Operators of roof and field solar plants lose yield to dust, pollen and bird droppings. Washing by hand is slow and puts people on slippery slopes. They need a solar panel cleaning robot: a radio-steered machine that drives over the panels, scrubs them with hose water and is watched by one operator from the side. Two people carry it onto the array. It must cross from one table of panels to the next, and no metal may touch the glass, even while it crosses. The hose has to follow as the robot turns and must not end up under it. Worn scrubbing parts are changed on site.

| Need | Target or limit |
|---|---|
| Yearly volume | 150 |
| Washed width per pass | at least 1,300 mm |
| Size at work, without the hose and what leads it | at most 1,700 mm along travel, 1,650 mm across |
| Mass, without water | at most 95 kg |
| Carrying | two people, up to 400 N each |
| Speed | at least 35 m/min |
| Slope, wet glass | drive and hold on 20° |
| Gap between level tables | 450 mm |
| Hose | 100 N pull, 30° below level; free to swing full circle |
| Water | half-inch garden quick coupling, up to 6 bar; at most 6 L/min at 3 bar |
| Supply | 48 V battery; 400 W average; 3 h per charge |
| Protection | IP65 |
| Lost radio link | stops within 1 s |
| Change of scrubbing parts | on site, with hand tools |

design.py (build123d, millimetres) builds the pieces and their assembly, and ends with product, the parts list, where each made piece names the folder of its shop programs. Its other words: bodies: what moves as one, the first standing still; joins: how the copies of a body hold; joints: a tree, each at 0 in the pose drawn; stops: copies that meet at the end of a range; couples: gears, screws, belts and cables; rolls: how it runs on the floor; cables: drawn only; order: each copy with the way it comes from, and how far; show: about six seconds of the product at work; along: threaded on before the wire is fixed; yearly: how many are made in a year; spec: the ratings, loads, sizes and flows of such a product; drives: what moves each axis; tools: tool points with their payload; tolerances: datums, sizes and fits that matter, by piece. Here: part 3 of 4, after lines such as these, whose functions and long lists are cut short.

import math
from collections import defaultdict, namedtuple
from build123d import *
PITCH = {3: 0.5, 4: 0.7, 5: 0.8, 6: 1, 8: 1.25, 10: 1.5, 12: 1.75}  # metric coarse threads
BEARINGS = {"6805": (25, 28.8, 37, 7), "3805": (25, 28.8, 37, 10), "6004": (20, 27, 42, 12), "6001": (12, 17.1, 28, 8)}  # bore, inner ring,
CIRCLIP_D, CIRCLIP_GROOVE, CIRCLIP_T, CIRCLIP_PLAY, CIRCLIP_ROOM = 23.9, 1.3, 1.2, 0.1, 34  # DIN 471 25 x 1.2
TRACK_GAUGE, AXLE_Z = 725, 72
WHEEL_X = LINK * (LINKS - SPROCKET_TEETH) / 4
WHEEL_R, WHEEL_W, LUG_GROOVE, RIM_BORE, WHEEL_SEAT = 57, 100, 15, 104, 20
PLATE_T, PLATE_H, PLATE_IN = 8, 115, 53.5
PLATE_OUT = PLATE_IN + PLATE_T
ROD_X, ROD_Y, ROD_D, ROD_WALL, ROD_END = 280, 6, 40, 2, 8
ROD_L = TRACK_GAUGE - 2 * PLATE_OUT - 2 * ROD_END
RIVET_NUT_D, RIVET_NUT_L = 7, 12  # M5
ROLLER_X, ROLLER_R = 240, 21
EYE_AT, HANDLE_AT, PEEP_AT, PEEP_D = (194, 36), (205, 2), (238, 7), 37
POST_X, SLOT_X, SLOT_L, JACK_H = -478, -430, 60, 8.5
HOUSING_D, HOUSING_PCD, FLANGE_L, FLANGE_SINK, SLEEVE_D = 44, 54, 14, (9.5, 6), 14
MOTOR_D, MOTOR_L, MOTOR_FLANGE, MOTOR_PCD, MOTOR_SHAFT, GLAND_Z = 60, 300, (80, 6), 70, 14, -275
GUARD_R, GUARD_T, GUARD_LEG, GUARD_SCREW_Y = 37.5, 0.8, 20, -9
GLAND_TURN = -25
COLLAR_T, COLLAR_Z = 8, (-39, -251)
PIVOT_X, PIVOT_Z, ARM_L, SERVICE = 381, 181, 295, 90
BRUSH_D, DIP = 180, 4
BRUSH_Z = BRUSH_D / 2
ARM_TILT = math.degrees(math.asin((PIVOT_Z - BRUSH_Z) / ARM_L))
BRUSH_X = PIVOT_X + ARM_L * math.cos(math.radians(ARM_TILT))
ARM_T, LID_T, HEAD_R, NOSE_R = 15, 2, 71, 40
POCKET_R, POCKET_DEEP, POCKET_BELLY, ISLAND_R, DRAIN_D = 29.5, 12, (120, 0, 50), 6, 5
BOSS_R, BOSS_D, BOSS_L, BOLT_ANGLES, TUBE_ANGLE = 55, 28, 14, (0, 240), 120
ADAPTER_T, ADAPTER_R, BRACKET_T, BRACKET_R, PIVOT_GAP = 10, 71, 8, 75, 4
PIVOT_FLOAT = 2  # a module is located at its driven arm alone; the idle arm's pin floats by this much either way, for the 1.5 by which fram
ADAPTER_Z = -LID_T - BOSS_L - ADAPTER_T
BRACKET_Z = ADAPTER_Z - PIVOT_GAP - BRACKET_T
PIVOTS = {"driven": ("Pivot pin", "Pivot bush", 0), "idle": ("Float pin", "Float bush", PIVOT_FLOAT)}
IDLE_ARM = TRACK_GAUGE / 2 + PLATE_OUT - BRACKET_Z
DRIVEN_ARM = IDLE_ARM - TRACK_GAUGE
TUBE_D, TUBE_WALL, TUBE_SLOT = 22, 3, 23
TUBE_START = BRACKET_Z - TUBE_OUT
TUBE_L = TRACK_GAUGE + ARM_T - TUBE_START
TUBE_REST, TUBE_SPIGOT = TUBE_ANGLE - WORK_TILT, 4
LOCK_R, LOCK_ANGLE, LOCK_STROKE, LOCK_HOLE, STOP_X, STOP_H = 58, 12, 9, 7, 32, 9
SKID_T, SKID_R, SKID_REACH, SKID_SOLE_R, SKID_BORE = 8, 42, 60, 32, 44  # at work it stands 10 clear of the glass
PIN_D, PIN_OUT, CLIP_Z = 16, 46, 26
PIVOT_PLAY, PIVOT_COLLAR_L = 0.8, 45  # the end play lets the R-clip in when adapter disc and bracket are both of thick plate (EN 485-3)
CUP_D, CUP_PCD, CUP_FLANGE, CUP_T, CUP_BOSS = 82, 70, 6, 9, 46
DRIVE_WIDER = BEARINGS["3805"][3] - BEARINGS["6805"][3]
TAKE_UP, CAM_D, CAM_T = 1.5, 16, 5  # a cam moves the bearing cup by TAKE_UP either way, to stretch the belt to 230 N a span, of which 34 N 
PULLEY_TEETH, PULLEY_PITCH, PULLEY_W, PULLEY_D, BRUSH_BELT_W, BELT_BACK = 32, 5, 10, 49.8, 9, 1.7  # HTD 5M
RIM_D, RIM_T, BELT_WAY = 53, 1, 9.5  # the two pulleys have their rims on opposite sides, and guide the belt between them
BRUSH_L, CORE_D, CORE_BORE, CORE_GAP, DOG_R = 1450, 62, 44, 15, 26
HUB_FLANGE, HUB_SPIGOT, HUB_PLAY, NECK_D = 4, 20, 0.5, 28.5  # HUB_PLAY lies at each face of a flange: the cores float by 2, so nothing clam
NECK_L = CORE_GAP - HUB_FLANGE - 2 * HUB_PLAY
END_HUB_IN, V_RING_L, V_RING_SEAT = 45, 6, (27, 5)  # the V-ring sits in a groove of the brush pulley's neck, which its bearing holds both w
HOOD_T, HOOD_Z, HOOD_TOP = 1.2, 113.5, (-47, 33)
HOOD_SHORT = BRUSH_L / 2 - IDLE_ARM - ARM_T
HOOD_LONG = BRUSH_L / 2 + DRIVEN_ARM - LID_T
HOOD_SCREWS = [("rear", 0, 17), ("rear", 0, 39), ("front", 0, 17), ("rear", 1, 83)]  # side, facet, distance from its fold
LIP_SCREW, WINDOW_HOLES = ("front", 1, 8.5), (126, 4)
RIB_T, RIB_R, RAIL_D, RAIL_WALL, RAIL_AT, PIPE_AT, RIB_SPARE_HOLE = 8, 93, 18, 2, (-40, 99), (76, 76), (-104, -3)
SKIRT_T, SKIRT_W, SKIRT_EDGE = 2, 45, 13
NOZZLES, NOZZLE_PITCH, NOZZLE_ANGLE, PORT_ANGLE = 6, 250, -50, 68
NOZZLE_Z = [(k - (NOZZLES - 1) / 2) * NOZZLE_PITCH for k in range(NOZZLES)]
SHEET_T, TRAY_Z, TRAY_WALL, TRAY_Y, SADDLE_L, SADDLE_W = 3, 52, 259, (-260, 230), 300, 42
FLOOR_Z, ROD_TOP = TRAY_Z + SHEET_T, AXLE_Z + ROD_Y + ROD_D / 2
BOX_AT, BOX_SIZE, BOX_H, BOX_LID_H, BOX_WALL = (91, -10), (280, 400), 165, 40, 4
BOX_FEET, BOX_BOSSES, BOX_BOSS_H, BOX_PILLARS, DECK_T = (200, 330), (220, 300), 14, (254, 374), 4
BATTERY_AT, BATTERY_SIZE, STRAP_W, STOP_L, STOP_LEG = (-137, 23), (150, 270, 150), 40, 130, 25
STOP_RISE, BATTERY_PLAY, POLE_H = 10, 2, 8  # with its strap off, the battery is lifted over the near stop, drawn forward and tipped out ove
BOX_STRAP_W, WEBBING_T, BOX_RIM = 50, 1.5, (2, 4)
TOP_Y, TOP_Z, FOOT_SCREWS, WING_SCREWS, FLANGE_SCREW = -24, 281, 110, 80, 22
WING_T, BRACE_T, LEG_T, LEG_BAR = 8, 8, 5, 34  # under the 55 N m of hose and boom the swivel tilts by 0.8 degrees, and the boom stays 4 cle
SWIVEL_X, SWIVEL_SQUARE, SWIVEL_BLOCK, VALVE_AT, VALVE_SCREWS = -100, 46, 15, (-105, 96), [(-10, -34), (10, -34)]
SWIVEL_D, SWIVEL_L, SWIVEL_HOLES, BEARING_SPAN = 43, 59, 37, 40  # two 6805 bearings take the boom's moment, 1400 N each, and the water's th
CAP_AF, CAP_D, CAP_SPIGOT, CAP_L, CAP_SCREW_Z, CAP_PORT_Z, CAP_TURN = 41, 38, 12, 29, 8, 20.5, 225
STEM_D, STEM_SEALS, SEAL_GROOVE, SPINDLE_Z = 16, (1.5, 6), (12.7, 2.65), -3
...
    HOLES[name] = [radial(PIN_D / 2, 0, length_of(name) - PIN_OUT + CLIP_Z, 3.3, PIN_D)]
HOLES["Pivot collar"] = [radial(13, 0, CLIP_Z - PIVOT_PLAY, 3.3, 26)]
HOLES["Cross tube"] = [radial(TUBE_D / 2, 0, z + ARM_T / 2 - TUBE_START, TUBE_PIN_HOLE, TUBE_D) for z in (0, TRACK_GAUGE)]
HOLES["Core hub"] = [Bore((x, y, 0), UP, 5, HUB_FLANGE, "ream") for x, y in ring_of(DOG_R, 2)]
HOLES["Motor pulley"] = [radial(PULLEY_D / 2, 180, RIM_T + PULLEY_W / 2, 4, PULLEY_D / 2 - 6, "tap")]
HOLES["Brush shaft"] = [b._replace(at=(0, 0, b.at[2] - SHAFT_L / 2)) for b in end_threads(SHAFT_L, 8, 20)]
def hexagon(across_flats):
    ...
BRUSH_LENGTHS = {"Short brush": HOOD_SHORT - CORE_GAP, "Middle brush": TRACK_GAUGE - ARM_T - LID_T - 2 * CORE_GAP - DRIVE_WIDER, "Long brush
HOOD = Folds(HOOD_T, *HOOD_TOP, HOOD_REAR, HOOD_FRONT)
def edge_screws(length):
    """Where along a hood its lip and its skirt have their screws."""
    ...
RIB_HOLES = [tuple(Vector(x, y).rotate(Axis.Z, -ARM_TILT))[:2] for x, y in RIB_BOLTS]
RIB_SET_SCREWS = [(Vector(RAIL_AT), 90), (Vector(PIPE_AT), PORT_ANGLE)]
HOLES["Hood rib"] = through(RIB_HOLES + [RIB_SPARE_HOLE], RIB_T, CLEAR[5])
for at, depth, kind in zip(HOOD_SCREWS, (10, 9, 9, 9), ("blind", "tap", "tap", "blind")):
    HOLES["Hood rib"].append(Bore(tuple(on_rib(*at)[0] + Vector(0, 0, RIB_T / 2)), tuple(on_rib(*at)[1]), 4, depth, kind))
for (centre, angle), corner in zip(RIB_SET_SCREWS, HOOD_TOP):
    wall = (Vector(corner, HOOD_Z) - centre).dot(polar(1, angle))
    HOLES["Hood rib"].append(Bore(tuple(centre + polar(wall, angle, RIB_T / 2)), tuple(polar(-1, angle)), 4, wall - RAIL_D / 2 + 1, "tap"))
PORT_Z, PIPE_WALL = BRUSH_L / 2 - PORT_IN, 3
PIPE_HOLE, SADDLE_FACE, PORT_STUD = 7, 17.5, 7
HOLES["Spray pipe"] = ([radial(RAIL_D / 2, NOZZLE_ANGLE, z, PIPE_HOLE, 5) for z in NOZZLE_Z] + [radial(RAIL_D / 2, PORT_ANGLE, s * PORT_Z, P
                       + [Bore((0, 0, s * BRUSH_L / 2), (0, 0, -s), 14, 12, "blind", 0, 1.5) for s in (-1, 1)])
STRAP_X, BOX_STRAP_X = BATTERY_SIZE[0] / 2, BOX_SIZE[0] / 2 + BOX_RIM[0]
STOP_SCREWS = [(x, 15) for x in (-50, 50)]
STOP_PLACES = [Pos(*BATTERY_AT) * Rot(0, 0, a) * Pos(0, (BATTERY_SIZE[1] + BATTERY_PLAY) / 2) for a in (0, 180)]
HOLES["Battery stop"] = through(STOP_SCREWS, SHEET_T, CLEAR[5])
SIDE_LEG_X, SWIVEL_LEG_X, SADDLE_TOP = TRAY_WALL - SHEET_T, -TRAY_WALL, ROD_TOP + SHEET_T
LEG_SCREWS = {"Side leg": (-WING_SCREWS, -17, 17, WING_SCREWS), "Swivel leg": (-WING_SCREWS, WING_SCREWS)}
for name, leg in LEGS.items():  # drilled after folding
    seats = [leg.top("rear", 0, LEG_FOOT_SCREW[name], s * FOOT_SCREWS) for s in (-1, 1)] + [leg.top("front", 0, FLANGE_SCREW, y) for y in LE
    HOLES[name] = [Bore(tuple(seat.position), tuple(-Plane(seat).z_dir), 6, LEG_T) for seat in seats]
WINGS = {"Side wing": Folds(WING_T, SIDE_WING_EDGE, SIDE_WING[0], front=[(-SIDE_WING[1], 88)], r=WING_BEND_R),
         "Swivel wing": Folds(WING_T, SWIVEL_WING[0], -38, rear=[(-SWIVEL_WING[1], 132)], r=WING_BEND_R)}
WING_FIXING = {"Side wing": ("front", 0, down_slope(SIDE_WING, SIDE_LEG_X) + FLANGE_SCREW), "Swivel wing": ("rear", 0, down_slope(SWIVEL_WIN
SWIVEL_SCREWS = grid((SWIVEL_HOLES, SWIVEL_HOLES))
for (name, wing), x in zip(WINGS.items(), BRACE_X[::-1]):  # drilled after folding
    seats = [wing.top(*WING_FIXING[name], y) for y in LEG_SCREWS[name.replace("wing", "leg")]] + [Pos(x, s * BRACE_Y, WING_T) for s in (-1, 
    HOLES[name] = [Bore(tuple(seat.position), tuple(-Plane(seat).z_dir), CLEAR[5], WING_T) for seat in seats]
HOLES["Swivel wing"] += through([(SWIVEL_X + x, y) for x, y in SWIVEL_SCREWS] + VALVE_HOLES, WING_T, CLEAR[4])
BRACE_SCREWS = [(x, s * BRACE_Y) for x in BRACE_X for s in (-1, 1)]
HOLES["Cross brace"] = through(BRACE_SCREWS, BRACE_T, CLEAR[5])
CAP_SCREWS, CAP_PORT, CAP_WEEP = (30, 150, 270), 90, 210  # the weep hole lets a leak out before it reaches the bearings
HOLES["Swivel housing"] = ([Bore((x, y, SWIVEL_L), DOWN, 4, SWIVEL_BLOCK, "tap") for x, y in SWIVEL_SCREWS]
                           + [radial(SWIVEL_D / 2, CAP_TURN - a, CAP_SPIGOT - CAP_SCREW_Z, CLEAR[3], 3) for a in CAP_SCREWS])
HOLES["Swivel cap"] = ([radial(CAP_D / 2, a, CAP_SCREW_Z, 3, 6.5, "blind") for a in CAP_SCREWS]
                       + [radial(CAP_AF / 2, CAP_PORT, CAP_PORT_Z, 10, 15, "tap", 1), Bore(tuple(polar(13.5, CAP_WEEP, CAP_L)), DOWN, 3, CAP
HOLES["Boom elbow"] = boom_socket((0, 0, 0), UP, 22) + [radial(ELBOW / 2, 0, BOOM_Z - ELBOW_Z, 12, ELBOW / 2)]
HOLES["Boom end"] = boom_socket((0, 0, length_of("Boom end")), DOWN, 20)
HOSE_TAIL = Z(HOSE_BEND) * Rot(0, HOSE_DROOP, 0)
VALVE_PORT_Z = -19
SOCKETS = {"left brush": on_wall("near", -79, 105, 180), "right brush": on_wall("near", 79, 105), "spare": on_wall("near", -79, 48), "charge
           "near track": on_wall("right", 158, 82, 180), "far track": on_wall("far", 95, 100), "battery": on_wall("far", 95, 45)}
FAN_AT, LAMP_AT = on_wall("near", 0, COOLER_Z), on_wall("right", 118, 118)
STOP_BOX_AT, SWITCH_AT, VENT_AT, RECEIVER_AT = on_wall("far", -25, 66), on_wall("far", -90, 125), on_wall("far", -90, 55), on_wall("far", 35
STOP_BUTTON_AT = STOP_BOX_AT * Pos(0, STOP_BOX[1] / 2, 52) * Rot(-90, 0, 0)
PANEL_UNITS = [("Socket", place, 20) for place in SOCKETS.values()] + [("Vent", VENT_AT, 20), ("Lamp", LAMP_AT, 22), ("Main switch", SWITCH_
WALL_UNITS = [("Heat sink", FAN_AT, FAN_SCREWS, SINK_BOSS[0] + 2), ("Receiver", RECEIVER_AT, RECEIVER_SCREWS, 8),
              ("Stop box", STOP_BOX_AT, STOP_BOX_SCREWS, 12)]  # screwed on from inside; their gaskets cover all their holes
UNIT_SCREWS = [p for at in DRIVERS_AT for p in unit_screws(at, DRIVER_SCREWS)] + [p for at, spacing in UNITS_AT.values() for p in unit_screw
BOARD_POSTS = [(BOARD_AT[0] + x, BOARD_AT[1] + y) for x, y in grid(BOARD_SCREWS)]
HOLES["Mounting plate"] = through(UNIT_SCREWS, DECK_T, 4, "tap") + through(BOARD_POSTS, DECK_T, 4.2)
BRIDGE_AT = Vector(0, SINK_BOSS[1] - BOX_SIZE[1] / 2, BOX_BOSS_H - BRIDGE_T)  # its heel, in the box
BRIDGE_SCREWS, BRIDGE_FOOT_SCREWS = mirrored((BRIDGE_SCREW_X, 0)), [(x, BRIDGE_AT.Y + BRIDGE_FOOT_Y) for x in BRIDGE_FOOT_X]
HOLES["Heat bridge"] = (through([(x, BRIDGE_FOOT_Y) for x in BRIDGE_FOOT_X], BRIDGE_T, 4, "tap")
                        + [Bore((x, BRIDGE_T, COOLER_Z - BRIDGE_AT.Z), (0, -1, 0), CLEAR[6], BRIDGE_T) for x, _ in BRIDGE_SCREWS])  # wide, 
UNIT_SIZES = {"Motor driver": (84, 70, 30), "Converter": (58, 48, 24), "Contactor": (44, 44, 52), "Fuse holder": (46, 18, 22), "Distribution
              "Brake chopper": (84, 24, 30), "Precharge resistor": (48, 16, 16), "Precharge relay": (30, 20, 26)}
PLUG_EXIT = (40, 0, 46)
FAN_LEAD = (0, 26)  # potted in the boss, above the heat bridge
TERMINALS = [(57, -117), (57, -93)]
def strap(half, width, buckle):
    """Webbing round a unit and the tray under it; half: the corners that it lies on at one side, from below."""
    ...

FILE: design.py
def make_box_strap():
    side, top = BOX_SIZE[0] / 2, BOX_H + BOX_LID_H
    return strap([(BOX_STRAP_X, -SHEET_T), (BOX_STRAP_X, BOX_H + BOX_RIM[1]), (side, top - 4), (side - 4, top)], BOX_STRAP_W, 112)


# ---------------------------------------------------------------- standard parts
def make_standard(name):
    """A screw, nut, washer, pin, ring or gland by its designation."""
    kind, size = name.split()
    numbers = [float(n) for n in size.lstrip("M").split("x")]
    d, length = numbers[0], numbers[-1]
    shank = [(0, -length), (d / 2 - 0.4, -length), (d / 2, 0.4 - length)]
    across = {4: 7, 5: 8, 8: 13, 10: 16}.get(d)
    with BuildPart() as part:
        if kind == "ISO4762":
            head = {3: 5.5, 4: 7, 5: 8.5, 8: 13, 10: 16}[d] / 2
            revolve(half_section(shank + [(d / 2, 0), (head, 0), (head, 0.9 * d), (head - 0.1 * d, d), (0, d)]), Axis.Z)
            extrude(hexagon(0.78 * d).moved(Pos(0, 0, d)), -0.55 * d, mode=Mode.SUBTRACT)
        elif kind == "ISO7380":
            head, high = {3: 5.7, 4: 7.6, 5: 9.5, 6: 10.5, 8: 14}[d] / 2, 0.55 * d
            revolve(half_section(shank + [(d / 2, 0), (head, 0), (head, 0.15 * high), (0.8 * head, 0.6 * high), (0.42 * head, high), (0, high)]), Axis.Z)
            extrude(hexagon(0.6 * d).moved(Pos(0, 0, high)), -0.6 * high, mode=Mode.SUBTRACT)
        elif kind == "ISO10642":
            revolve(half_section(shank + [(d / 2, -0.62 * d), (1.12 * d, 0), (0, 0)]), Axis.Z)
            extrude(hexagon(0.62 * d), -0.44 * d, mode=Mode.SUBTRACT)
        elif kind == "ISO4017":
            revolve(half_section(shank + [(d / 2, 0), (0, 0)]), Axis.Z)
            extrude(hexagon(across), {5: 3.5, 8: 5.3, 10: 6.4}[d])
        elif kind == "ISO4026":
            revolve(half_section(shank + [(d / 2, 0), (0, 0)]), Axis.Z)
            extrude(hexagon(d / 2), -1.5, mode=Mode.SUBTRACT)
        elif kind in ("ISO4032", "ISO7040"):
            extrude(hexagon(across), {4: 3.2, 5: 4.7, 8: 6.8}[d])
            if kind == "ISO7040":
                Cylinder(0.74 * d, {5: 6.2, 8: 9.2}[d], align=ON_FACE)
            Hole(d / 2)
        elif kind == "ISO7089":
            Cylinder(d, 0.2 * d, align=ON_FACE)
            Hole(0.525 * d)
        elif kind == "ISO2338":
            Cylinder(d / 2, length, align=ON_FACE)
            chamfer(part.edges().filter_by(GeomType.CIRCLE), 0.5)
        elif kind == "ORING":
            Torus((d + length) / 2, length / 2)
        elif kind == "STANDOFF":
            Cylinder(2.1, length, align=ON_FACE)
            Hole(d / 2)
        elif kind == "GLAND":
            revolve(half_section([(0, -8), (6, -8), (6, 5.5), (8.4, 5.5), (8.4, 16), (6, 22), (0, 22)]), Axis.Z)
            extrude(hexagon(15), 3.5)
            Hole(3.5)
    return part.part


def make_bearing_ring(size, outer):
    bore, ring, outside, width = BEARINGS[size]
    with BuildPart() as part:
        Cylinder((outside if outer else ring) / 2, width, align=ON_FACE)
        Hole((ring + 0.5 if outer else bore) / 2)
    return part.part


# ---------------------------------------------------------------- layout and order of assembly
PLACES, AT, BODIES, JOINS = defaultdict(list), {}, defaultdict(list, frame=[]), []
JOINTS, STOPS, COUPLES, DRIVES, ORDER = [], [], [], [], []
SIDES = {"near": Location(), "far": Rot(0, 0, 180)}  # a half turn gives the second track and the second brush
MODULES = {"right": SIDES["near"], "left": SIDES["far"]}
UPRIGHT = Rot(90, 0, 0)
point = lambda place: [round(v, 4) for v in place.position]
heading = lambda place, way=UP: [round(v, 6) for v in (place * Pos(way)).position - place.position]


def fit(piece, place, body="frame", joined=None, by="press"):
    """Adds a copy and gives its name."""
    PLACES[piece].append(place)
    name = f"{piece}-{len(PLACES[piece])}"
    AT[name] = place
    BODIES[body].append(name)
    if joined:
        JOINS.append([name, joined, by])
    return name

def put(*copies, way=UP, travel=40, frame=None):
    """A step of the order: way is in the first copy's own axes, or in frame's."""
    return {"put": list(copies), "from": heading(frame or AT[copies[0]], way), "travel": travel}


def group(name, steps, frame, way=UP, travel=60):
    return [{"group": name, "steps": steps}, put("@" + name, way=way, travel=travel, frame=frame)]


first = lambda *copies: {"put": list(copies)}


def screws(size, frame, points, body="frame", travel=0):
    """Screws whose heads lie on frame's XY plane."""
    return put(*[fit(size, frame * Pos(at), body) for at in points], travel=travel or float(size.split("x")[-1]) + 3)


def bearing(size, place, inner_body, outer_body, seat):
    return fit(f"Bearing {size} outer ring", place, outer_body, seat), fit(f"Bearing {size} inner ring", place, inner_body)


def hinge(name, on, place, **more):
    JOINTS.append({"name": name, "type": "hinge", "on": on, "moves": name, "at": point(place), "axis": heading(place), **more})


def free_wheel(name, place, wheel, size, seat, axle, follows):
    """A wheel on two bearings. Their inner rings slide onto a fixed axle, and lie in a row with its shoulder, a sleeve and a spacer."""
    hinge(name, "frame", place)
    drum, kind, width = fit(wheel, place * Z(-WHEEL_W / 2), name), wheel.split()[1].title(), BEARINGS[size][3]
    COUPLES.append({"follows": name, "drive": follows[0], "between": [drum, follows[1]], "belt": follows[2]})
    steps, housing = [first(drum)], drum
    if wheel == "Track wheel":
        housing = fit("Wheel hub", place * Z(-seat), name)
        steps += [put(housing, way=DOWN, travel=80), screws("Button screw M4x16", place * Z(-seat) * FLIP, [(x, -y) for x, y in WHEEL_SCREWS], name, 55)]
    rings = [bearing(size, place * turn * Z(seat - width), "frame", name, housing) for turn in (FLIP, Location())]
    steps += [put(*rings[0], travel=50), put(fit(axle, place * Z(-length_of(axle) / 2)), way=DOWN, travel=140), put(fit(f"{kind} sleeve", place * Z(width - seat)), travel=110),
              put(*rings[1], travel=75), put(fit(f"{kind} spacer", place * Z(seat)), travel=60)]
    return group(name, steps, place)


def gland_on(motor, body):
    """A motor comes with its gland and its lead, and is fitted with both."""
    return put(fit("Cable gland", motor * Rot(0, 0, GLAND_TURN) * Pos(MOTOR_D / 2 - 2, 0, GLAND_Z) * Rot(0, 90, 0), body), travel=25)


def guard_collars(case, top, body):
    steps = []
    for z in COLLAR_Z:
        steps += [put(fit(piece, top * Z(z - COLLAR_T / 2), body, case, "clamp"), way=(0, s, 0), travel=travel) for piece, s, travel in (("Guard collar", 1, 70), ("Collar cap", -1, 20))]
        steps += [screws("Socket screw M3x16", top * Pos(0, COLLAR_SEAT, z) * UPRIGHT, mirrored((COLLAR_SCREW_X, 0)), body)]
    return steps


def guard_on(piece, top, body):
    steps = [put(fit(piece, top, body), way=(0, 1, 0), travel=120)]
    return steps + [screws("Button screw M4x6", top * Rot(0, s * 90, 0) * Z(GUARD_R + GUARD_T), [(-s * z, GUARD_SCREW_Y) for z in COLLAR_Z], body) for s in (-1, 1)]


def track_unit(side):
    frame = SIDES[side] * Pos(0, -TRACK_GAUGE / 2, AXLE_Z) * UPRIGHT
    drive, outer, inner, track = frame * Pos(WHEEL_X, 0), frame * Z(PLATE_OUT), frame * Z(-PLATE_OUT) * Rot(0, 180, 0), f"{side} track"
    steps = [first(fit("Side plate", frame * Z(-PLATE_OUT)))]
    hinge(track, "frame", drive)
    shaft = fit("Drive shaft", drive * Z(-SHAFT_MIDDLE), track)
    sprocket, belt = fit("Sprocket", drive * Z(-LUG_GROOVE / 2), track), fit("Track belt", frame)

    def housing(piece, place, screw, head):
        return [put(fit(piece, place), travel=30), screws(screw, place * Z(head), HOUSING_SCREWS)]

    rings = [bearing("6805", drive * turn * Z(PLATE_IN), track, "frame", None) for turn in (FLIP, Location())]
    JOINS.extend([ring, shaft, "press"] for _, ring in rings)  # the first up to its shoulder, the second flush with the shaft's end

    steps += housing("Motor flange", drive * FLIP * Z(PLATE_IN), "Socket screw M5x16", PLATE_T + FLANGE_L - FLANGE_SINK[1])
    steps += group(track + " wheel", [first(shaft), put(*rings[0], travel=25), put(fit("Drive key", drive, track), way=(1, 0, 0), travel=10),
                                      put(fit("Drive drum", drive * FLIP * Z(LUG_GROOVE / 2), track), way=DOWN, travel=120), put(sprocket, travel=80),
                                      put(fit("Drive drum", drive * Z(LUG_GROOVE / 2), track), travel=70),
                                      put(fit("Drive spacer", drive * Z(PLATE_IN - length_of("Drive spacer")), track), travel=45), put(*rings[1], travel=15)], frame)
    follows = (track, sprocket, belt)
    steps += free_wheel(f"{side} idler", frame * Pos(-WHEEL_X, 0), "Track wheel", "6004", WHEEL_SEAT, "Idler axle", follows)
    steps += free_wheel(f"{side} centre wheel", frame, "Track wheel", "6004", WHEEL_SEAT, "Centre axle", follows)
    steps += [screws("Button screw M6x20", inner, [(0, 0)])]
    for k, (x, y) in enumerate(mirrored((ROLLER_X, ROLLER_Y)), 1):
        steps += free_wheel(f"{side} roller {k}", frame * Pos(x, y), "Support roller", "6001", WHEEL_W / 2, "Roller axle", follows)
    steps += [put(*[fit("Rod sleeve", frame * Pos(x, y, -length_of("Rod sleeve") / 2)) for x, y in mirrored((ROD_X, ROD_Y))]),
              put(*[fit("Plate spacer", frame * Pos(x, y, -PLATE_IN)) for x, y in mirrored(EYE_AT)]), screws("Button screw M8x20", inner, mirrored(EYE_AT)),
              {"put": [belt, fit("Tread", frame)], "in_place": "wound"}]  # endless: it is slipped on from the side while the idler is let in
    steps += group(f"{side} outer plate", [first(fit("Side plate", frame * Z(PLATE_IN))), put(fit("Handle", outer * Pos(0, HANDLE_AT[1]))),
                                           screws("Button screw M8x20", frame * Z(PLATE_IN) * Rot(0, 180, 0), mirrored(HANDLE_AT))], frame)
    steps += [screws("Button screw M6x20", outer, [(0, 0)]), put(*[fit("Eye bolt", outer * Pos(at)) for at in mirrored(EYE_AT)])]
    steps += housing("Bearing cap", drive * Z(PLATE_IN), "Button screw M5x12", length_of("Bearing cap"))
    for face in (outer, frame * FLIP * Z(PLATE_OUT)):
        steps += [put(fit("Tension post", face * Pos(POST_X, 0))), put(fit("Nut M5", face * Pos(POST_X + 9, 0, JACK_H) * Rot(0, 90, 0)), way=(-1, 0, 0)),  # locks the jack screw, which is threaded to its head
                  screws("Hex bolt M5x60", face * Pos(POST_X - 9, 0, JACK_H) * Rot(0, -90, 0), [(0, 0)])]
    return frame, [{"group": track + " unit", "steps": steps}]


def rod_bolts(frame):
    places = mirrored((ROD_X, ROD_Y))
    return [put(*[fit("Washer M10", frame * Pos(x, y, PLATE_OUT)) for x, y in places]), screws("Hex bolt M10x150", frame * Z(PLATE_OUT + 2), places)]


def track_drive(side, frame):
    motor = frame * Pos(WHEEL_X, 0, -PLATE_OUT - FLANGE_L)
    case, shaft = fit("Track motor", motor * Rot(0, 0, 180 - GLAND_TURN)), fit("Track motor shaft", motor, f"{side} track")
    # 200 W at 3000 rpm through 28:1 gives 16 N m at 107 rpm, or 41 m/min.
    DRIVES.append({"joint": f"{side} track", "by": [case, shaft], "rated": 16, "peak": 32, "speed": 640, "brake": True})
    return (group(f"{side} track motor unit", [first(case, shaft), gland_on(AT[case], "frame")], motor, DOWN, 35)
            + [screws("Socket screw M5x16", AT[case] * Z(-MOTOR_FLANGE[1]) * FLIP, ring_of(MOTOR_PCD / 2, 4), travel=MOTOR_L + 20)]
            + guard_collars(case, motor, "frame") + guard_on("Track guard", motor, "frame"))


def adapter_on(side, end, arm):
    """The adapter disc with its pivot pin."""
    body = f"{side} arm"
    adapter = fit("Adapter disc", arm * Z(ADAPTER_Z), body)
    steps = [put(*[fit("Arm spacer", arm * Pos(x, y, -LID_T - BOSS_L), body) for x, y in BOLTS_AT], way=DOWN)]
    steps += group(f"{side} {end} adapter", [first(adapter), put(fit(PIVOTS[end][0], arm * Z(ADAPTER_Z + ADAPTER_T + 4) * FLIP, body, adapter), way=DOWN, travel=80)], arm, DOWN)
    return steps + [put(*[fit("Arm spacer", arm * Pos(x, y, ARM_T), body) for x, y in BOLTS_AT]), screws("Socket screw M10x55", arm * Z(ARM_T + BOSS_L), BOLTS_AT, body)]


def bracket_on(side, end, pivot, tube):
    """A pivot bracket, which stays on its track. Each has a stop screw: the two set how far the bristles are pressed in, and level the brush."""
    body, bracket_at = f"{side} arm", pivot * Z(BRACKET_Z)
    bracket, lock, lock_at = fit("Pivot bracket", bracket_at), f"{side} {end} lock", bracket_at * Pos(LOCK_AT) * FLIP
    plunger = fit("Plunger body", lock_at), fit("Plunger pin", lock_at, lock)
    JOINTS.append({"name": lock, "type": "slide", "on": "frame", "moves": lock, "at": point(lock_at), "axis": heading(lock_at), "range": [0, LOCK_STROKE], "holds_by": list(plunger)})
    STOPS.extend({"joint": lock, "at": at, "between": list(plunger)} for at in (0, LOCK_STROKE))
    post_at = bracket_at * STOP_AT * FLIP
    along = post_at * Z(STOP_H) * Rot(0, 90, 0)
    bush = PIVOTS[end][1]
    parts = [first(bracket), put(fit(bush, bracket_at * Z(length_of(bush)) * FLIP, "frame", bracket), way=DOWN), put(*plunger), put(fit("Stop post", post_at, "frame", bracket))]
    parts += group(f"{side} {end} stop screw", [first(screw := fit("Hex bolt M8x40", along * Z(TUBE_D / 2 - STOP_X + 40))), put(fit("Nut M8", along * Z(10)), way=DOWN)], along)
    STOPS.extend([{"joint": body, "at": -DIP, "between": [tube, screw]}, {"joint": body, "at": SERVICE - DIP, "between": [tube, bracket]}])
    return group(f"{side} {end} bracket", parts, bracket_at, (0, 1, 0), 160) + [screws("Socket screw M8x16", bracket_at * Z(BRACKET_T), BRACKET_FEET)]


def pivot_clip(side, end, arm):
    out = arm * Z(BRACKET_Z - PIVOTS[end][2]) * FLIP
    collar = fit("Pivot collar", out * Z(PIVOT_PLAY), f"{side} arm")
    return [{"put": [collar], "path": [heading(out, (0, 0, PIN_OUT + 4)), heading(arm, (50, 200, 0))]}, put(fit("R-clip", out * Z(CLIP_Z) * FLIP, f"{side} arm", collar, "snap"), way=(1, 0, 0), travel=50)]


def brush_arm(side, end, pivot):
    body, spin, arm = f"{side} arm", f"{side} brush", pivot * Rot(0, 0, -ARM_TILT)
    nose = arm * Pos(ARM_L, 0)
    seat = nose * Z(ARM_T)
    housing, size = ("Drive cup", "3805") if end == "driven" else ("Bearing cup", "6805")
    holder = fit(housing, seat, body)
    rings = bearing(size, seat, spin, body, holder)
    steps = [first(fit("Brush arm", arm, body))]
    steps += group(f"{side} {end} bearing", [first(holder), put(*rings, way=DOWN)], arm)
    steps += [screws("Button screw M4x12", seat * Z(CUP_FLANGE), CUP_SCREWS, body)]
    if end == "driven":
        motor, turning = arm * Z(ARM_T) * Rot(0, 180, 0), f"{side} brush motor"
        hinge(turning, body, arm)
        case, shaft = fit("Brush motor", motor, body), fit("Brush motor shaft", motor, turning)
        pulley, sleeve = fit("Motor pulley", motor * Z(ARM_T - POCKET_DEEP), turning), fit("Brush pulley", nose * Z(-LID_T - NECK_L), spin, rings[1])
        grub = screws("Set screw M4x10", AT[pulley] * Pos(-6.99 - 10, 0, RIM_T + PULLEY_W / 2) * Rot(0, -90, 0), [(0, 0)], turning, 20)
        steps += group(f"{side} brush motor unit", [first(case, shaft), gland_on(motor, body), put(pulley), grub], arm)
        steps += [screws("Socket screw M5x16", motor * Z(-MOTOR_FLANGE[1]) * FLIP, ring_of(MOTOR_PCD / 2, 4), body, MOTOR_L + 20)]
        belt = fit("Toothed belt", arm * Pos(ARM_L / 2, 0, POCKET_DEEP - RIM_T - (BELT_WAY + BRUSH_BELT_W) / 2), body)
        steps += [put(belt, way=DOWN), put(sleeve, way=DOWN), put(fit("Belt cam", arm * Pos(CAM_AT[0], TAKE_UP, ARM_T), body)), screws("Button screw M4x16", arm * Z(ARM_T + CAM_T), [CAM_AT], body)]
        COUPLES.append({"follows": turning, "drive": spin, "between": [pulley, sleeve], "belt": belt})
        # 180 W at 3000 rpm through 12:1 gives 6 N m at 250 rpm; the driver's current limit keeps the belt's pull under 400 N.
        DRIVES.append({"joint": spin, "by": [case, shaft], "rated": 6, "peak": 10, "speed": 1500})
    else:
        steps += [put(sleeve := fit("Idle sleeve", nose * Z(-LID_T - NECK_L), spin, rings[1]), way=DOWN)]
    # The inner ring is backed through the cup's mouth while its journal is pressed in.
    steps += [put(fit("Circlip", seat * Z(BEARINGS[size][3] + CIRCLIP_PLAY), spin, sleeve, "snap"), travel=10)]
    steps += [put(fit("Arm lid" if end == "driven" else "Idle lid", arm * Z(-LID_T), body), way=DOWN), screws("Button screw M4x10", arm * Z(-LID_T) * FLIP, [LID_SCREW], body)]
    if end == "driven":
        steps += [put(fit("V-ring", nose * Z(-LID_T) * FLIP, spin, sleeve), travel=NECK_L + 2)]
    skid_at = nose * Z(-LID_T - SKID_T)
    steps += [put(fit("Skid", skid_at, body), way=DOWN), screws("Countersunk screw M4x16", skid_at * FLIP, SKID_SCREWS, body)]
    steps += adapter_on(side, end, arm)
    return steps + (guard_collars(case, motor * Rot(0, 0, 90 - TUBE_ANGLE), body) if end == "driven" else [])


def hub_in(core_end, body):
    """A hub with its two pins, pushed into the end of a brush's core; core_end: z points into the core."""
    place = core_end * Z(-HUB_PLAY - HUB_FLANGE)
    hub_copy = fit("Core hub", place, body)
    steps = [first(hub_copy), put(*[fit("Dowel 5x16", place * Pos(x, y), body, hub_copy) for x, y in ring_of(DOG_R, 2)])]
    return group(hub_copy + " pinned", steps, place, DOWN)


def strapped(piece, place, body):
    """A nozzle holder or a saddle on the spray pipe."""
    clip = fit(piece, place, body)
    return [put(clip, way=(1, 0, 0)), put(fit("Clip strap", place, body, clip, "snap"), way=(-1, 0, 0), travel=20)]


def hood_on(side, axis):
    """axis: the brush's, with x outward and y up."""
    body = f"{side} arm"
    edges = [-BRUSH_L / 2, DRIVEN_ARM + ARM_T, IDLE_ARM - LID_T - HOOD_SHORT, IDLE_ARM + ARM_T]
    segments = [(z, length, kind) for z, (length, kind) in zip(edges, 2 * [(HOOD_LONG, "Long")] + 2 * [(HOOD_SHORT, "Short")])]
    ribs = [z + more for z, length, _ in segments for more in (0, length - RIB_T)]
    pipe = fit("Spray pipe", axis * Pos(PIPE_AT), body)
    frame = [first(rail := fit("Hood rail", axis * Pos(RAIL_AT), body))] + [put(fit("Hood rib", axis * Z(z), body), travel=BRUSH_L / 2 - z + 10) for z in ribs] + [put(pipe, travel=BRUSH_L + 10)]
    for centre, angle in RIB_SET_SCREWS:
        seat = axis * Pos(centre) * Rot(0, 0, angle) * Rot(0, 90, 0) * Z(RAIL_D / 2 + 5)
        frame.append(screws("Set screw M4x5", seat, [(-z - RIB_T / 2, 0) for z in (ribs[0], ribs[-1])], body, travel=14))
    frame += [put(fit("Pipe plug", axis * Pos(PIPE_AT) * turn * Z(BRUSH_L / 2), body)) for turn in (Location(), FLIP)]
    frame += [put(fit("Rail cap", axis * Pos(RAIL_AT) * turn * Z(BRUSH_L / 2), body, rail)) for turn in (Location(), FLIP)]
    steps = group(f"{side} hood frame", frame, axis, (0, 1, 0), 220)
    for low, high, size in ((ribs[1], ribs[2], "Socket screw M5x40"), (ribs[3], ribs[4], "Socket screw M5x25"), (ribs[5], ribs[6], "Socket screw M5x40")):
        steps += [screws(size, axis * Z(high + RIB_T), RIB_HOLES, body), put(*[fit("Lock nut M5", axis * Pos(x, y, low) * FLIP, body) for x, y in RIB_HOLES], travel=15)]
    saddle = lambda z: axis * Pos(*PIPE_AT, z) * Rot(0, 0, PORT_ANGLE)
    port = lambda z: saddle(z) * Rot(0, 90, 0) * Z(SADDLE_FACE)
    for s in (-1, 1):
        steps += strapped("Pipe saddle", saddle(s * PORT_Z), body)
    for z in NOZZLE_Z:
        jet = axis * Pos(*PIPE_AT, z) * Rot(0, 0, NOZZLE_ANGLE)
        steps += strapped("Nozzle holder", jet, body) + [put(fit("Nozzle cap", jet * Rot(0, 90, 0), body))]
    inlet = -PORT_Z if side == "right" else PORT_Z  # both are fed at the far end
    for z, length, kind in segments:
        sheet_at = axis * Pos(0, HOOD_Z, z + length / 2) * Rot(-90, 0, 0)
        sheet, edge = fit(f"{kind} hood", sheet_at, body), [(0, y) for y in edge_screws(length)]
        parts = [first(sheet), put(fit(f"{kind} skirt", sheet_at * HOOD.top(*HOOD_SCREWS[-1], 0), body, sheet, "glue"))]
        for at, size, over in ((HOOD_SCREWS[-1], "Button screw M4x8", SKIRT_T), (LIP_SCREW, "Button screw M4x6", 0)):  # those in the lip can take a second skirt
            face = sheet_at * HOOD.top(*at, 0)
            parts += [screws(size, face * Z(over), edge, body), put(*[fit("Nut M4", face * Pos(x, y, -HOOD_T) * FLIP, body) for x, y in edge], travel=8)]
        steps += group(sheet + " with skirt", parts, sheet_at, (-0.07, 0, 1), 170)
        for at in HOOD_SCREWS:
            seat = sheet_at * HOOD.top(*at, 0) * Z(SKIRT_T * (at == HOOD_SCREWS[-1]))
            steps.append(screws("Button screw M4x10", seat, [(0, s * (length - RIB_T) / 2) for s in (-1, 1)], body))
    return steps + [put(fit("Inlet fitting", port(inlet), body)), put(fit("Port plug", port(-inlet), body))]


def locks(stroke, *sides):
    return {f"{side} {end} lock": stroke for side in sides for end in ("driven", "idle")}


def arms(angle):
    return {f"{side} arm": angle for side in MODULES}


def brush_module(side):
    body, spin = f"{side} arm", f"{side} brush"
    pivot = MODULES[side] * Pos(PIVOT_X, 0, PIVOT_Z) * UPRIGHT
    arm = pivot * Rot(0, 0, -ARM_TILT)
    nose = arm * Pos(ARM_L, 0)
    count = len(PLACES["Adapter disc"]) + 1
    hinge(body, "frame", pivot, range=[-DIP, SERVICE - DIP], after={"boom": 35, **locks(LOCK_STROKE, side)}, holds_by=[f"Plunger pin-{count}", f"Adapter disc-{count}"])
    hinge(spin, body, nose)

    def outer_brush(piece, place):
        end, core = place * Z(BRUSH_L / 2 - END_HUB_IN), place * Z(BRUSH_L / 2 - BRUSH_LENGTHS[piece])
        return ([screws("Set screw M8x40", end * Z(27), [(0, 0)], spin)]
                + group(f"{side} {piece}", [first(fit(piece, core, spin)), *hub_in(core, spin)], core, travel=BRUSH_LENGTHS[piece] + 40)
                + [put(fit("End hub", end, spin), travel=60), put(fit("Washer M8", end * Z(13), spin), travel=45),
                   put(fit("Lock nut M8", end * Z(14.6), spin), travel=45)])  # on a stud, as the brush runs both ways; the hexagon and the pins take the torque

    steps = brush_arm(side, "driven", pivot * Z(DRIVEN_ARM))
    tube_at = arm * Pos(*TUBE_AT, DRIVEN_ARM + TUBE_START) * Rot(0, 0, TUBE_ANGLE)
    tube, tube_pins = fit("Cross tube", tube_at, body), arm * Rot(0, 0, TUBE_ANGLE) * Rot(0, 90, 0) * Z(HEAD_R)
    steps += [put(tube, travel=ARM_T - TUBE_START + 10)] + group(f"{side} idle arm", brush_arm(side, "idle", pivot * Z(IDLE_ARM)), arm, travel=120)
    steps += [screws("Button screw M5x35", tube_pins, [(-z - ARM_T / 2, 0) for z in (DRIVEN_ARM, IDLE_ARM)], body),
              put(fit("Tube end", tube_at * Z(TUBE_L - TUBE_SPIGOT), body, tube, "glue")), put(fit("Tube cap", tube_at * FLIP, body, tube))]
    steps += hood_on(side, MODULES[side] * Pos(BRUSH_X, 0, BRUSH_Z) * UPRIGHT)
    motor = arm * Z(DRIVEN_ARM + ARM_T) * Rot(0, 180, 0)
    steps += guard_on("Brush guard", motor * Rot(0, 0, 90 - TUBE_ANGLE), body)
    # The brushes go in last, and are changed with one nut at each end.
    core = nose * Z(DRIVEN_ARM + ARM_T + CORE_GAP + DRIVE_WIDER)
    middle = [first(fit("Middle brush", core, spin)), *hub_in(core, spin), *hub_in(core * Z(BRUSH_LENGTHS["Middle brush"]) * FLIP, spin)]
    steps += group(f"{side} Middle brush", middle, Location(), DOWN, 200) + [put(fit("Brush shaft", nose, spin), way=DOWN, travel=BRUSH_L)]
    steps += outer_brush("Long brush", nose * FLIP) + outer_brush("Short brush", nose)
    # The module is lowered into the brackets' mouths and pushed along into their bushes; two collars and R-clips keep it there.
    ends = (("driven", DRIVEN_ARM), ("idle", IDLE_ARM))
    return ([step for end, z in ends for step in bracket_on(side, end, pivot * Z(z), tube)]
            + [{"group": f"{side} brush module", "steps": steps}, {"put": [f"@{side} brush module"], "path": [heading(pivot, (0, 0, PIN_OUT + PIVOT_FLOAT + BRACKET_T + PIVOT_GAP + 2)), [0, 0, 260]]}]
            + [step for end, z in ends for step in pivot_clip(side, end, arm * Z(z))])


BOX = Pos(*BOX_AT, FLOOR_Z)
DECK = BOX * Z(BOX_BOSS_H + DECK_T)


def electronics_box():
    deck = [first(plate := fit("Mounting plate", BOX * Z(BOX_BOSS_H))), put(*[fit("Standoff M3x10", DECK * Pos(x, y, -DECK_T), "frame", plate) for x, y in BOARD_POSTS], way=DOWN)]
    deck += [put(*[fit("Motor driver", DECK * Pos(at)) for at in DRIVERS_AT], *[fit(name, DECK * Pos(at)) for name, (at, _) in UNITS_AT.items()]),
             screws("Button screw M4x8", DECK * Z(3), UNIT_SCREWS), put(fit("Control board", DECK * Pos(*BOARD_AT, STANDOFF - DECK_T))),
             screws("Button screw M3x8", DECK * Z(STANDOFF - DECK_T + BOARD_T), BOARD_POSTS)]
    steps = [first(fit("Box", BOX))]
    carried = {"Stop box": [("Stop button", STOP_BUTTON_AT)], "Heat sink": [("Fan", FAN_AT)]}
    for piece, place, points, _ in WALL_UNITS:
        unit = [fit(name, BOX * at) for name, at in [(piece, place), *carried.get(piece, ())]]
        steps += [put(*unit, travel=50), screws("Button screw M4x10", BOX * place * Z(-BOX_WALL) * FLIP, points)]
    steps += [put(fit("Heat bridge", BOX * Pos(BRIDGE_AT)), travel=170), screws("Button screw M5x16", BOX * FAN_AT * Z(-SINK_BOSS[1] - BRIDGE_T) * FLIP, BRIDGE_SCREWS)]
    steps += group("deck", deck, BOX, travel=170) + [screws("Button screw M4x10", DECK, grid(BOX_BOSSES)), screws("Button screw M4x12", DECK, BRIDGE_FOOT_SCREWS)]
    for piece, place, d in PANEL_UNITS:
        steps += [put(fit(piece, BOX * place), travel=50), put(fit(f"Panel nut M{d}", BOX * place * Z(-BOX_WALL) * FLIP), travel=38 if d == 22 else 8)]
    steps += [put(fit("Box lid", BOX * Z(BOX_H))), screws("Socket screw M5x25", BOX * Z(BOX_H + 13), grid(BOX_PILLARS), travel=55)]
    return group("electronics box", steps, BOX, travel=80) + [screws("Button screw M5x12", BOX * Z(-SHEET_T) * FLIP, grid(BOX_FEET))]


def carrier():
    steps = [first(fit("Carrier tray", Z(TRAY_Z)))]
    for place in STOP_PLACES:
        steps += [put(fit("Battery stop", Z(FLOOR_Z) * place))] + bolted(Z(FLOOR_Z + SHEET_T) * place, STOP_SCREWS, 2 * SHEET_T)
    battery = fit("Battery", Pos(*BATTERY_AT, FLOOR_Z))
    steps += electronics_box() + [put(battery, travel=230)]
    for piece, place, unit in (("Battery strap", AT[battery], battery), ("Box strap", BOX, "Box lid-1")):
        steps.append({"put": [fit(piece, place, "frame", unit, "tie")], "in_place": "threaded"})
    return group("carrier", steps, Location(), travel=120)


def bolted(frame, points, grip):
    return [screws(f"Button screw M5x{next(length for length in (16, 20, 25) if length >= grip + 7)}", frame, points), put(*[fit("Lock nut M5", frame * Pos(x, y, -grip) * FLIP) for x, y in points], travel=10)]


TOP = Pos(0, TOP_Y, TOP_Z)
SWIVEL = TOP * Pos(SWIVEL_X, 0, WING_T + SWIVEL_BLOCK - SWIVEL_L)
SWIVEL_CAP = SWIVEL * Z(CAP_SPIGOT) * Rot(0, 0, CAP_TURN) * FLIP
VALVE = Pos(*VALVE_AT, TOP_Z)
BOOM = Pos(SWIVEL_X, TOP_Y) * Rot(0, 0, BOOM_TURN)
BOOM_AXIS = BOOM * Pos(ELBOW / 2, 0, BOOM_Z) * Rot(0, BOOM_DROOP, 0)
COUPLING = BOOM_AXIS * Pos(BOOM_L + NIPPLE_COLLAR - NIPPLE_IN, 0) * Rot(0, 90, 0)
BALL = COUPLING * HOSE_TAIL * Z(BALL_AT)


def top_plate():
    steps = [first(fit("Swivel wing", TOP))]
    housing, spindle = fit("Swivel housing", SWIVEL), fit("Swivel spindle", SWIVEL * Z(SPINDLE_Z), "boom")
    hinge("boom", "frame", SWIVEL)
    lower, upper = (bearing("6805", SWIVEL * Z(CAP_SPIGOT + z), "boom", "frame", housing) for z in (0, BEARING_SPAN))
    JOINS.append([upper[1], spindle, "press"])  # the ring is backed from below, before the lower bearing slides on
    swivel = [first(housing), put(*upper), put(spindle, travel=70), put(*lower, way=DOWN),
              put(fit("Circlip", AT[spindle] * Z(LOWER_SEAT - CIRCLIP_PLAY - CIRCLIP_GROOVE), "boom", spindle, "snap"), way=DOWN, travel=20)]
    swivel += [put(fit("O-ring 12x2", AT[spindle] * Z(z + SEAL_GROOVE[1] / 2), "boom"), way=DOWN, travel=20) for z in STEM_SEALS[::-1]]
    swivel += [put(fit("O-ring 21x2", AT[spindle] * Z(SPINDLE_HEAD + SEAL_LAND + SEAL_NECK / 2), "boom"), travel=30)]
    steps += group("swivel", swivel, SWIVEL, travel=70) + [screws("Button screw M4x16", TOP * Pos(SWIVEL_X, 0) * FLIP, SWIVEL_SCREWS, travel=60)]
    on_cap = lambda r, angle, z: SWIVEL_CAP * Rot(0, 0, angle) * Pos(r, 0, z) * Rot(0, 90, 0)
    steps += [put(fit("Swivel cap", SWIVEL_CAP)), *[screws("Button screw M3x8", on_cap(SWIVEL_D / 2, a, CAP_SCREW_Z), [(0, 0)]) for a in CAP_SCREWS],
              put(fit("Inlet fitting", on_cap(CAP_AF / 2, CAP_PORT, CAP_PORT_Z)), travel=15)]
    valve = fit("Valve body", VALVE), fit("Valve knob", VALVE, "flow valve")
    hinge("flow valve", "frame", VALVE, range=[0, 90], holds_by=list(valve))
    steps += [put(*valve, way=(0, 1, 0), travel=60), screws("Button screw M4x16", VALVE * Z(WING_T), VALVE_SCREWS), put(fit("Cross brace", TOP * Z(WING_T)))]
    grip = WING_T + BRACE_T
    steps += bolted(TOP * Z(grip), BRACE_SCREWS[:2], grip) + [put(fit("Side wing", TOP), way=DOWN)] + bolted(TOP * Z(grip), BRACE_SCREWS[2:], grip)
    for name, x in (("Side", SIDE_LEG_X), ("Swivel", SWIVEL_LEG_X)):
        steps += [put(fit(f"{name} leg", Location(Plane((x, TOP_Y, 0), UP, (1, 0, 0)))), way=(-1, 0, 0))]
        steps += bolted(TOP * WINGS[f"{name} wing"].top(*WING_FIXING[f"{name} wing"], 0), [(0, y) for y in LEG_SCREWS[f"{name} leg"]], WING_T + LEG_T)
    return group("top plate", steps, TOP, travel=240) + [screws("Button screw M5x25", Pos(0, TOP_Y, SADDLE_TOP + LEG_T), grid((2 * ROD_X, 2 * FOOT_SCREWS)))]


def boom():
    elbow, nipple_at = fit("Boom elbow", BOOM * Z(ELBOW_Z), "boom"), COUPLING * Z(-NIPPLE_COLLAR)
    steps = [first(elbow), put(tube := fit("Boom tube", BOOM_AXIS, "boom", elbow, "weld"), way=(1, 0, 0))]  # TIG fillet all round
    steps += [put(fit("Boom end", BOOM_AXIS * Pos(BOOM_L - length_of("Boom end"), 0) * Rot(0, 90, 0), "boom", tube, "weld"))]  # TIG butt seam on its spigot, 25 behind the thread
    steps += group("hose nipple", [first(nipple := fit("Hose nipple", nipple_at, "boom")), put(fit("O-ring 21x2", nipple_at * Z(NIPPLE_THREAD_L + SEAL_NECK / 2), "boom"), way=DOWN, travel=20),
                                   put(fit("O-ring 10.5x2.7", nipple_at * Z(NIPPLE_SEAL + NIPPLE_GROOVE[1] / 2), "boom"), travel=10)], nipple_at)
    coupling = fit("Coupling sleeve", COUPLING, "boom", nipple, "snap"), fit("Coupling nut", COUPLING, "boom")
    hose = fit("Hose end", COUPLING, "boom", coupling[1])  # the nut's collet grips it, and it bends as the hose pulls
    return group("boom arm", steps, BOOM) + [put(*coupling), put(hose), put(fit("Hose ball", BALL, "boom", hose, "clamp"), travel=50)]


TRACKS = {side: track_unit(side) for side in SIDES}
ORDER += TRACKS["near"][1] + [first("@near track unit")]
for x in (-ROD_X, ROD_X):
    rod_at = Location(Plane((x, 0, AXLE_Z + ROD_Y), UP, (0, 1, 0)))
    rod = fit("Connecting rod", rod_at)
    ends = [put(fit("Rod end", rod_at * turn * Z(-ROD_L / 2 - ROD_END), "frame", rod, "weld"), way=DOWN) for turn in (Location(), FLIP)]  # TIG butt seam
    nuts = [fit("Rivet nut", Pos(x, TOP_Y + s * FOOT_SCREWS, ROD_TOP), "frame", rod, "stake") for s in (-1, 1)]
    ORDER += group(rod + " welded", [first(rod), *ends, put(*nuts)], rod_at)
ORDER += rod_bolts(TRACKS["near"][0]) + TRACKS["far"][1] + [put("@far track unit", frame=TRACKS["far"][0], travel=60)] + rod_bolts(TRACKS["far"][0])
for side in SIDES:
    ORDER += track_drive(side, TRACKS[side][0])
ORDER += carrier() + top_plate() + brush_module("right") + brush_module("left")

for name, place in sorted(SOCKETS.items(), key=lambda socket: socket[1].position.Z):
    ORDER.append({"put": [fit("Socket cap" if name in ("spare", "charger") else "Plug", BOX * place)], "path": [heading(place, (0, 0, 5)), [0, 0, 260]]})
ORDER += boom()

# ---------------------------------------------------------------- cables and water lines
CABLES = []
BLACK_CORD, RED_WIRE, GREY_CORD, BLUE_TUBE, HOSE_GREEN = "black rubber", "red plastic", "grey plastic", "#1790f0 plastic", "#3f9db5 plastic"
ALONG_X = Rot(0, 90, 0)


def cable(d, finish, start, way, end, bodies=("frame", "frame")):
    """start and end: places whose z points out along the cable; way: the points between. The last two stations go with the second body."""
    points = [start.position, *map(Vector, way), end.position]
    ways = [Vector(heading(start))] + [(b - p).normalized() + (p - a).normalized() for a, p, b in zip(points, points[1:], points[2:])] + [-Vector(heading(end))]
    stations = [[bodies[k >= len(points) - 2], [round(v, 2) for v in p], [round(v, 3) for v in w.normalized()]] for k, (p, w) in enumerate(zip(points, ways))]
    CABLES.append({"d": d, "finish": finish, "through": stations})


def wire(d, finish, start, end, z):
    """A lead inside the box, in an arch of height z"""
    middle = (start.position + end.position) / 2
    cable(d, finish, start, [(middle.X, middle.Y, z)], end)


outside = lambda socket: BOX * SOCKETS[socket] * Pos(PLUG_EXIT) * ALONG_X
inside = lambda place, depth, x=0: BOX * place * Pos(x, 0, -depth) * FLIP
terminal = lambda name, x, k=1: AT[f"{name}-{k}"] * Pos(x, 0, UNIT_SIZES[name][2] + 6)
header = lambda name: AT["Control board-1"] * Pos(*BOARD_PLUGS[name], BOARD_T)
gland = lambda k: AT[f"Cable gland-{k}"] * Z(10)
pole = lambda k: AT["Battery-1"] * Pos(*TERMINALS[k], BATTERY_SIZE[2] + POLE_H)

# Motor cables, battery leads, and the wiring of the box.
cable(7, BLACK_CORD, outside("right brush"), [(262, -266, 160), (322, -250, 196), (350, -195, 260), (356, -110, 280), (312, -42, 262), (300, -26, 208)], gland(3), ("frame", "right arm"))
cable(7, BLACK_CORD, outside("left brush"), [(-90, -252, 156), (-206, -205, 170), (-296, -120, 225), (-312, -40, 275), (-292, 18, 262), (-300, 26, 208)], gland(4), ("frame", "left arm"))
cable(7, BLACK_CORD, outside("near track"), [(300, 68, 136), (328, 10, 118), (354, -12, 82)], gland(1))
cable(7, BLACK_CORD, outside("far track"), [(-160, 228, 152), (-285, 170, 135), (-328, 70, 112), (-350, 16, 80)], gland(2))
for k, s in enumerate((1, -1)):  # the battery's two leads run one above the other round the swivel leg
    loop = [(-104, -126, 232), (-190, -150, 220), (-268, -140, 204), (-292, -60, 196), (-288, 80, 182), (-222, 200, 128), (-120, 236, 102)]
    cable(6, BLACK_CORD, pole(k), [(x, y, z - 3.2 * s) for x, y, z in loop], outside("battery") * Pos(0, 3 * s))
wire(4, RED_WIRE, inside(SOCKETS["battery"], 10, -4), terminal("Fuse holder", -16), 125)
wire(4, BLACK_CORD, inside(SOCKETS["battery"], 10, 4), terminal("Distribution block", -16), 122)
wire(4, RED_WIRE, terminal("Fuse holder", -8), inside(SWITCH_AT, 30, 6), 165)
wire(4, RED_WIRE, inside(SWITCH_AT, 30, -6), terminal("Contactor", -4), 168)
wire(4, RED_WIRE, terminal("Contactor", -14), terminal("Distribution block", 16), 160)
wire(4, RED_WIRE, inside(SWITCH_AT, 30, -6), terminal("Fuse holder", 16), 156)
wire(2, RED_WIRE, terminal("Fuse holder", 8), terminal("Converter", 20), 165)
wire(2, BLACK_CORD, terminal("Distribution block", -12), terminal("Converter", 12), 150)
wire(1.8, RED_WIRE, terminal("Converter", 20), header("supply") * Pos(0, 1.25), 132)
wire(2, RED_WIRE, terminal("Fuse holder", 8), terminal("Precharge relay", 9), 176)  # the contact that makes
wire(2, BLACK_CORD, terminal("Distribution block", -12), terminal("Precharge relay", 1), 144)  # the contact at rest
wire(2, RED_WIRE, terminal("Precharge relay", 5), terminal("Precharge resistor", -16), 186)  # the common one
wire(2, RED_WIRE, terminal("Precharge resistor", 16), terminal("Contactor", -14), 146)
wire(1.8, RED_WIRE, terminal("Distribution block", 22), header("supply") * Pos(0, 3.75), 152)  # reads the drivers' bus back
for finish, x in ((RED_WIRE, 20), (BLACK_CORD, -20)):
    wire(4, finish, terminal("Distribution block", x), terminal("Brake chopper", x), 204)
wire(2, RED_WIRE, terminal("Distribution block", 22), terminal("Contactor", 2), 170)
for socket in ("near track", "far track"):
    wire(2, RED_WIRE, terminal("Contactor", 5), inside(SOCKETS[socket], 10, 6), 172)
for socket, plus, z in (("charger", terminal("Fuse holder", -8), 205), ("spare", terminal("Distribution block", 12), 192)):
    wire(4, RED_WIRE, inside(SOCKETS[socket], 10, 4), plus, z)
    wire(4, BLACK_CORD, inside(SOCKETS[socket], 10, -4), terminal("Distribution block", -14), z - 6)
for k, socket in enumerate(("left brush", "right brush", "far track", "near track"), 1):
    wire(6, BLACK_CORD, terminal("Distribution block", 5 * k - 14), terminal("Motor driver", -26, k), 180)
    wire(7, BLACK_CORD, terminal("Motor driver", 0, k), inside(SOCKETS[socket], 10), 165)
    wire(3.5, GREY_CORD, header(f"driver {k}"), terminal("Motor driver", 26, k), 138)
for name, unit, z in (("supply", terminal("Converter", -16), 122), ("contactor", terminal("Contactor", 12), 150), ("stop button", inside(STOP_BOX_AT, 0), 146),
                      ("precharge", terminal("Precharge relay", -7), 128), ("lamp", inside(LAMP_AT, 30), 178), ("fan", inside(FAN_AT * Pos(FAN_LEAD), SINK_BOSS[1]), 150)):
    for finish, s in ((RED_WIRE, 1), (BLACK_CORD, -1)):
        wire(1.8, finish, header(name) * Pos(0, 1.25 * s - 2.5 * (name == "supply")), unit * Pos(3 * s, 0), z + 2 * s)
wire(5, GREY_CORD, header("receiver"), inside(RECEIVER_AT, 0), 180)  # six cores: supply, data, and both ends of its stop contact

# Water: hose > boom > swivel > flow valve > two tubes > spray pipes > twelve nozzles: 4.8 L/min at 3 bar, less as the valve is turned.
outlet = lambda x: VALVE * Pos(x, 36, VALVE_PORT_Z) * Rot(-90, 0, 0)
cable(10, BLUE_TUBE, AT["Inlet fitting-1"] * Z(6), [(-160, 34, 232), (-214, 76, 230), (-218, 104, 254)], VALVE * Pos(-48, 0, VALVE_PORT_Z) * Rot(0, -90, 0))
cable(10, BLUE_TUBE, outlet(9), [(-76, 195, 260), (-2, 290, 234), (116, 345, 212), (251, 430, 192), (382, 570, 180), (522, 722, 208), (651, 750, 255), (742, 708, 272)], AT["Inlet fitting-2"] * Z(6), ("frame", "right arm"))
cable(10, BLUE_TUBE, outlet(-9), [(-122, 200, 257), (-142, 300, 216), (-172, 400, 176), (-224, 482, 128), (-350, 590, 112), (-490, 684, 182), (-628, 745, 264), (-738, 712, 272)], AT["Inlet fitting-3"] * Z(6), ("frame", "left arm"))
cable(HOSE_D, HOSE_GREEN, BALL * Z(BALL_R), [(BOOM * Pos(x, 0, z)).position for x, z in ((1260, 200), (1420, 80))], BOOM * Pos(1650, 0, HOSE_D / 2) * Rot(0, -90, 0), ("boom", "boom"))

# A wire lanyard keeps each R-clip on its bracket.
for k, side in enumerate(("right", "right", "left", "left"), 1):
    clip = AT[f"R-clip-{k}"]
    cable(1.5, "stainless steel", AT[f"Pivot bracket-{k}"] * Pos(polar(35, 60)) * FLIP, [(clip * Pos(at)).position for at in ((25, 58, 2), (62, 38, 0))], clip * Pos(42, 8) * ALONG_X, ("frame", f"{side} arm"))

# ---------------------------------------------------------------- pieces
BRIGHT, BLACK, BLUE = "stainless steel", "#17171a paint", "#2f9fe8 paint"
MADE = {
    ("aluminium 6061-T6", "aluminium"): ["Side plate", "Plate spacer", "Rod sleeve", "Wheel spacer", "Roller spacer", "Drive spacer", "Sprocket", "Motor flange", "Bearing cap", "Tension post",
                                         "Connecting rod", "Rod end", "Guard collar", "Collar cap", "Brush arm", "Adapter disc", "Pivot bracket", "Arm spacer", "Stop post", "Cross tube", "Tube end", "Bearing cup",
                                         "Core hub", "Drive cup", "Idle sleeve", "Motor pulley", "Brush pulley", "Hood rib", "Hood rail", "Spray pipe", "Centre axle", "Battery stop",
                                         "Wheel sleeve", "Support roller", "Roller sleeve", "Belt cam", "Swivel housing", "Mounting plate"],
    ("aluminium 6061-T6", BLACK): ["Boom elbow", "Boom tube", "Boom end"],
    ("aluminium 6061-T6", "black anodised aluminium"): ["Wheel hub", "Swivel cap"],
    ("aluminium 7075-T6", "aluminium"): ["Brush shaft", "Roller axle", "Idler axle"],
    ("aluminium 5052-H32", "aluminium"): ["Arm lid", "Idle lid", "Short hood", "Long hood", "Carrier tray"],
    ("aluminium 6063-T6", "aluminium"): ["Heat bridge"],
    ("aluminium 5052-H32", BLUE): ["Track guard", "Brush guard"],
    ("aluminium 5052-H32", BLACK): ["Side leg", "Swivel leg", "Side wing", "Swivel wing", "Cross brace"],
    ("stainless steel 304", BRIGHT): ["Drive shaft", "Pivot pin", "Float pin"],
    ("stainless steel 304", "blackened steel"): ["Swivel spindle"],
    ("acetal (POM)", "black plastic"): ["Track wheel", "Drive drum", "Pivot bush", "Float bush", "Pivot collar", "Skid"],
    ("acetal (POM)", "#ece8dc plastic"): ["End hub", "Hose nipple"],
    ("rubber EPDM", "black rubber"): ["Short skirt", "Long skirt"],
    ("FR4", "green plastic"): ["Control board"],
}
folder = lambda name: name.lower().replace(" ", "_").replace("-", "_")
PIECES = {name: {"folder": folder(name), "material": material, "finish": finish} for (material, finish), names in MADE.items() for name in names}


def thread(bore, pitch=0, male=False):
    return {"male": male, "d": bore.d, "pitch": pitch or bore.pitch or PITCH[bore.d], "from": list(bore.at), "to": list(Vector(bore.at) + Vector(bore.way) * bore.depth)}


stud = lambda d, pitch, length, z=0: [thread(Bore((0, 0, z), DOWN, d, length), pitch, True)]
for name, bores in HOLES.items():
    PIECES[name]["threads"] = [thread(b) for b in bores if b.kind in ("tap", "blind")]
PIECES["Swivel spindle"]["threads"] = stud(*BOOM_THREAD, SPINDLE_THREAD_L, length_of("Swivel spindle"))
PIECES["Hose nipple"]["threads"] = stud(*BOOM_THREAD, NIPPLE_THREAD_L, NIPPLE_THREAD_L)

STANDARDS = {"Socket screw": "ISO4762", "Button screw": "ISO7380", "Countersunk screw": "ISO10642", "Hex bolt": "ISO4017", "Set screw": "ISO4026", "Nut": "ISO4032",
             "Lock nut": "ISO7040", "Washer": "ISO7089", "Dowel": "ISO2338", "Standoff": "STANDOFF"}
for name in PLACES:
    kind, _, size = name.rpartition(" ")
    if kind == "O-ring":
        PIECES[name] = {"bought": f"ORING {size}", "finish": "black rubber", "material": "rubber EPDM"}
    elif kind in STANDARDS:
        PIECES[name] = {"bought": f"{STANDARDS[kind]} {size}", "finish": BRIGHT, "material": "stainless steel 304"}
    elif name.endswith(" ring"):
        PIECES[name] = {"bought": f"BEARING {name.split()[1]}", "finish": BRIGHT, "material": "stainless steel 420"}  # 2RS, sealed; C3 where the inner ring is pressed on
for ring, grams in (("outer", 22), ("inner", 12)):
    PIECES[f"Bearing 3805 {ring} ring"].update(bought="double-row angular contact ball bearing 3805-2RS C3, 25 x 37 x 10, stainless", grams=grams)
PIECES["Socket screw M10x55"]["finish"] = "blackened steel"
PIECES["Cable gland"] = {"bought": "GLAND M12", "finish": "nickel"}

TRACK_MOTOR = "brushless DC motor 48 V 200 W, geared 28:1, with spring-applied brake and Hall sensors, IP65"
BRUSH_MOTOR = "brushless DC motor 48 V 180 W, geared 12:1, with Hall sensors, IP65"
TRACK_BELT = "endless polyurethane track belt 102 wide, 84 lugs at 25.4, steel cords 3.6 from its inner face, vulcanised rubber tread 45 Shore A"
PLUNGER, NOZZLE = "index plunger M12x1.5, 6 mm pin, 9 stroke, with pull ring and rest position", "strap-on flat fan nozzle 110 degrees, 0.4 L/min at 3 bar, 10 bar, with O-ring spigot for 18 mm pipe"
CONNECTOR, ENCLOSURE = "Han 3A connector set, IP67, keyed inserts of 2 x 40 A (battery, charger, spare) or 12 x 10 A (motors)", "ASA enclosure 400 x 280 x 205 with lid seal and brass inserts, walls cut to order, IP66"
QUICK_COUPLING, FLOW_VALVE = "garden hose quick coupling 1/2 inch", "plug valve 10 bar with 10 mm push-in inlet, Y outlet and brass inserts"
COOLER = "wall cooler 0.85 K/W, IP66: aluminium heat sink with gasket and contact boss, under a sealed fan 12 V 2 W with finger guard"
STOP_STATION = "emergency stop station with latching 40 mm mushroom button and wall gasket, 12 V 3 A, IP67"
gland_thread = [thread(radial(MOTOR_D / 2 - 2, GLAND_TURN, GLAND_Z, 12, 12), 1.5)]
BOUGHT = {  # name: what is bought, finish, material, grams, threads
    "Track motor": (TRACK_MOTOR, "aluminium", "aluminium 6061-T6", 2750, gland_thread), "Track motor shaft": (TRACK_MOTOR, BRIGHT, "stainless steel 420", 70),
    "Brush motor": (BRUSH_MOTOR, "aluminium", "aluminium 6061-T6", 2250, gland_thread), "Brush motor shaft": (BRUSH_MOTOR, BRIGHT, "stainless steel 420", 55),
    "Track belt": (TRACK_BELT, "#e6e4dc plastic", "TPU", 2500), "Tread": (TRACK_BELT, "black rubber", "rubber EPDM", 1230),
    "Toothed belt": ("high-power toothed belt HTD 750-5M-9, polyurethane with aramid cords, 550 N", "black rubber", "TPU", 25), "Drive key": ("parallel key DIN 6885 A 8x7x45", BRIGHT, "stainless steel 304", 19),
    "Handle": ("tubular handle 410 with M8 threads", "#77787a paint", "aluminium 6063-T6", 230, [thread(Bore((x, 0, 0), UP, 8, 16)) for x, _ in mirrored(HANDLE_AT)]),
    "Rivet nut": ("blind rivet nut M5, small head, grip to 3.5", BRIGHT, "stainless steel 304", 2, [thread(Bore((0, 0, -RIVET_NUT_L), UP, 5, 6))]),
    "Eye bolt": ("eye bolt M8x20, eye as DIN 580", BRIGHT, "stainless steel 304", 55, stud(8, 1.25, 20)),
    **{name: (f"roller brush 180 x {length:g}, polyamide 0.3 bristles on a 62/44 core of glass-filled PP", "#1673f0 plastic", "PA6", round(1.9 * length)) for name, length in BRUSH_LENGTHS.items()},
    "Tube cap": ("ribbed plug for 22 x 3 tube", "grey plastic", "LDPE", 2), "Rail cap": ("ribbed plug for 18 x 2 tube", "black plastic", "LDPE", 1),
    "R-clip": ("R-clip 3 mm", BRIGHT, "stainless spring steel 301", 8), "Circlip": ("circlip DIN 471 25x1.2", BRIGHT, "stainless spring steel 301", 2),
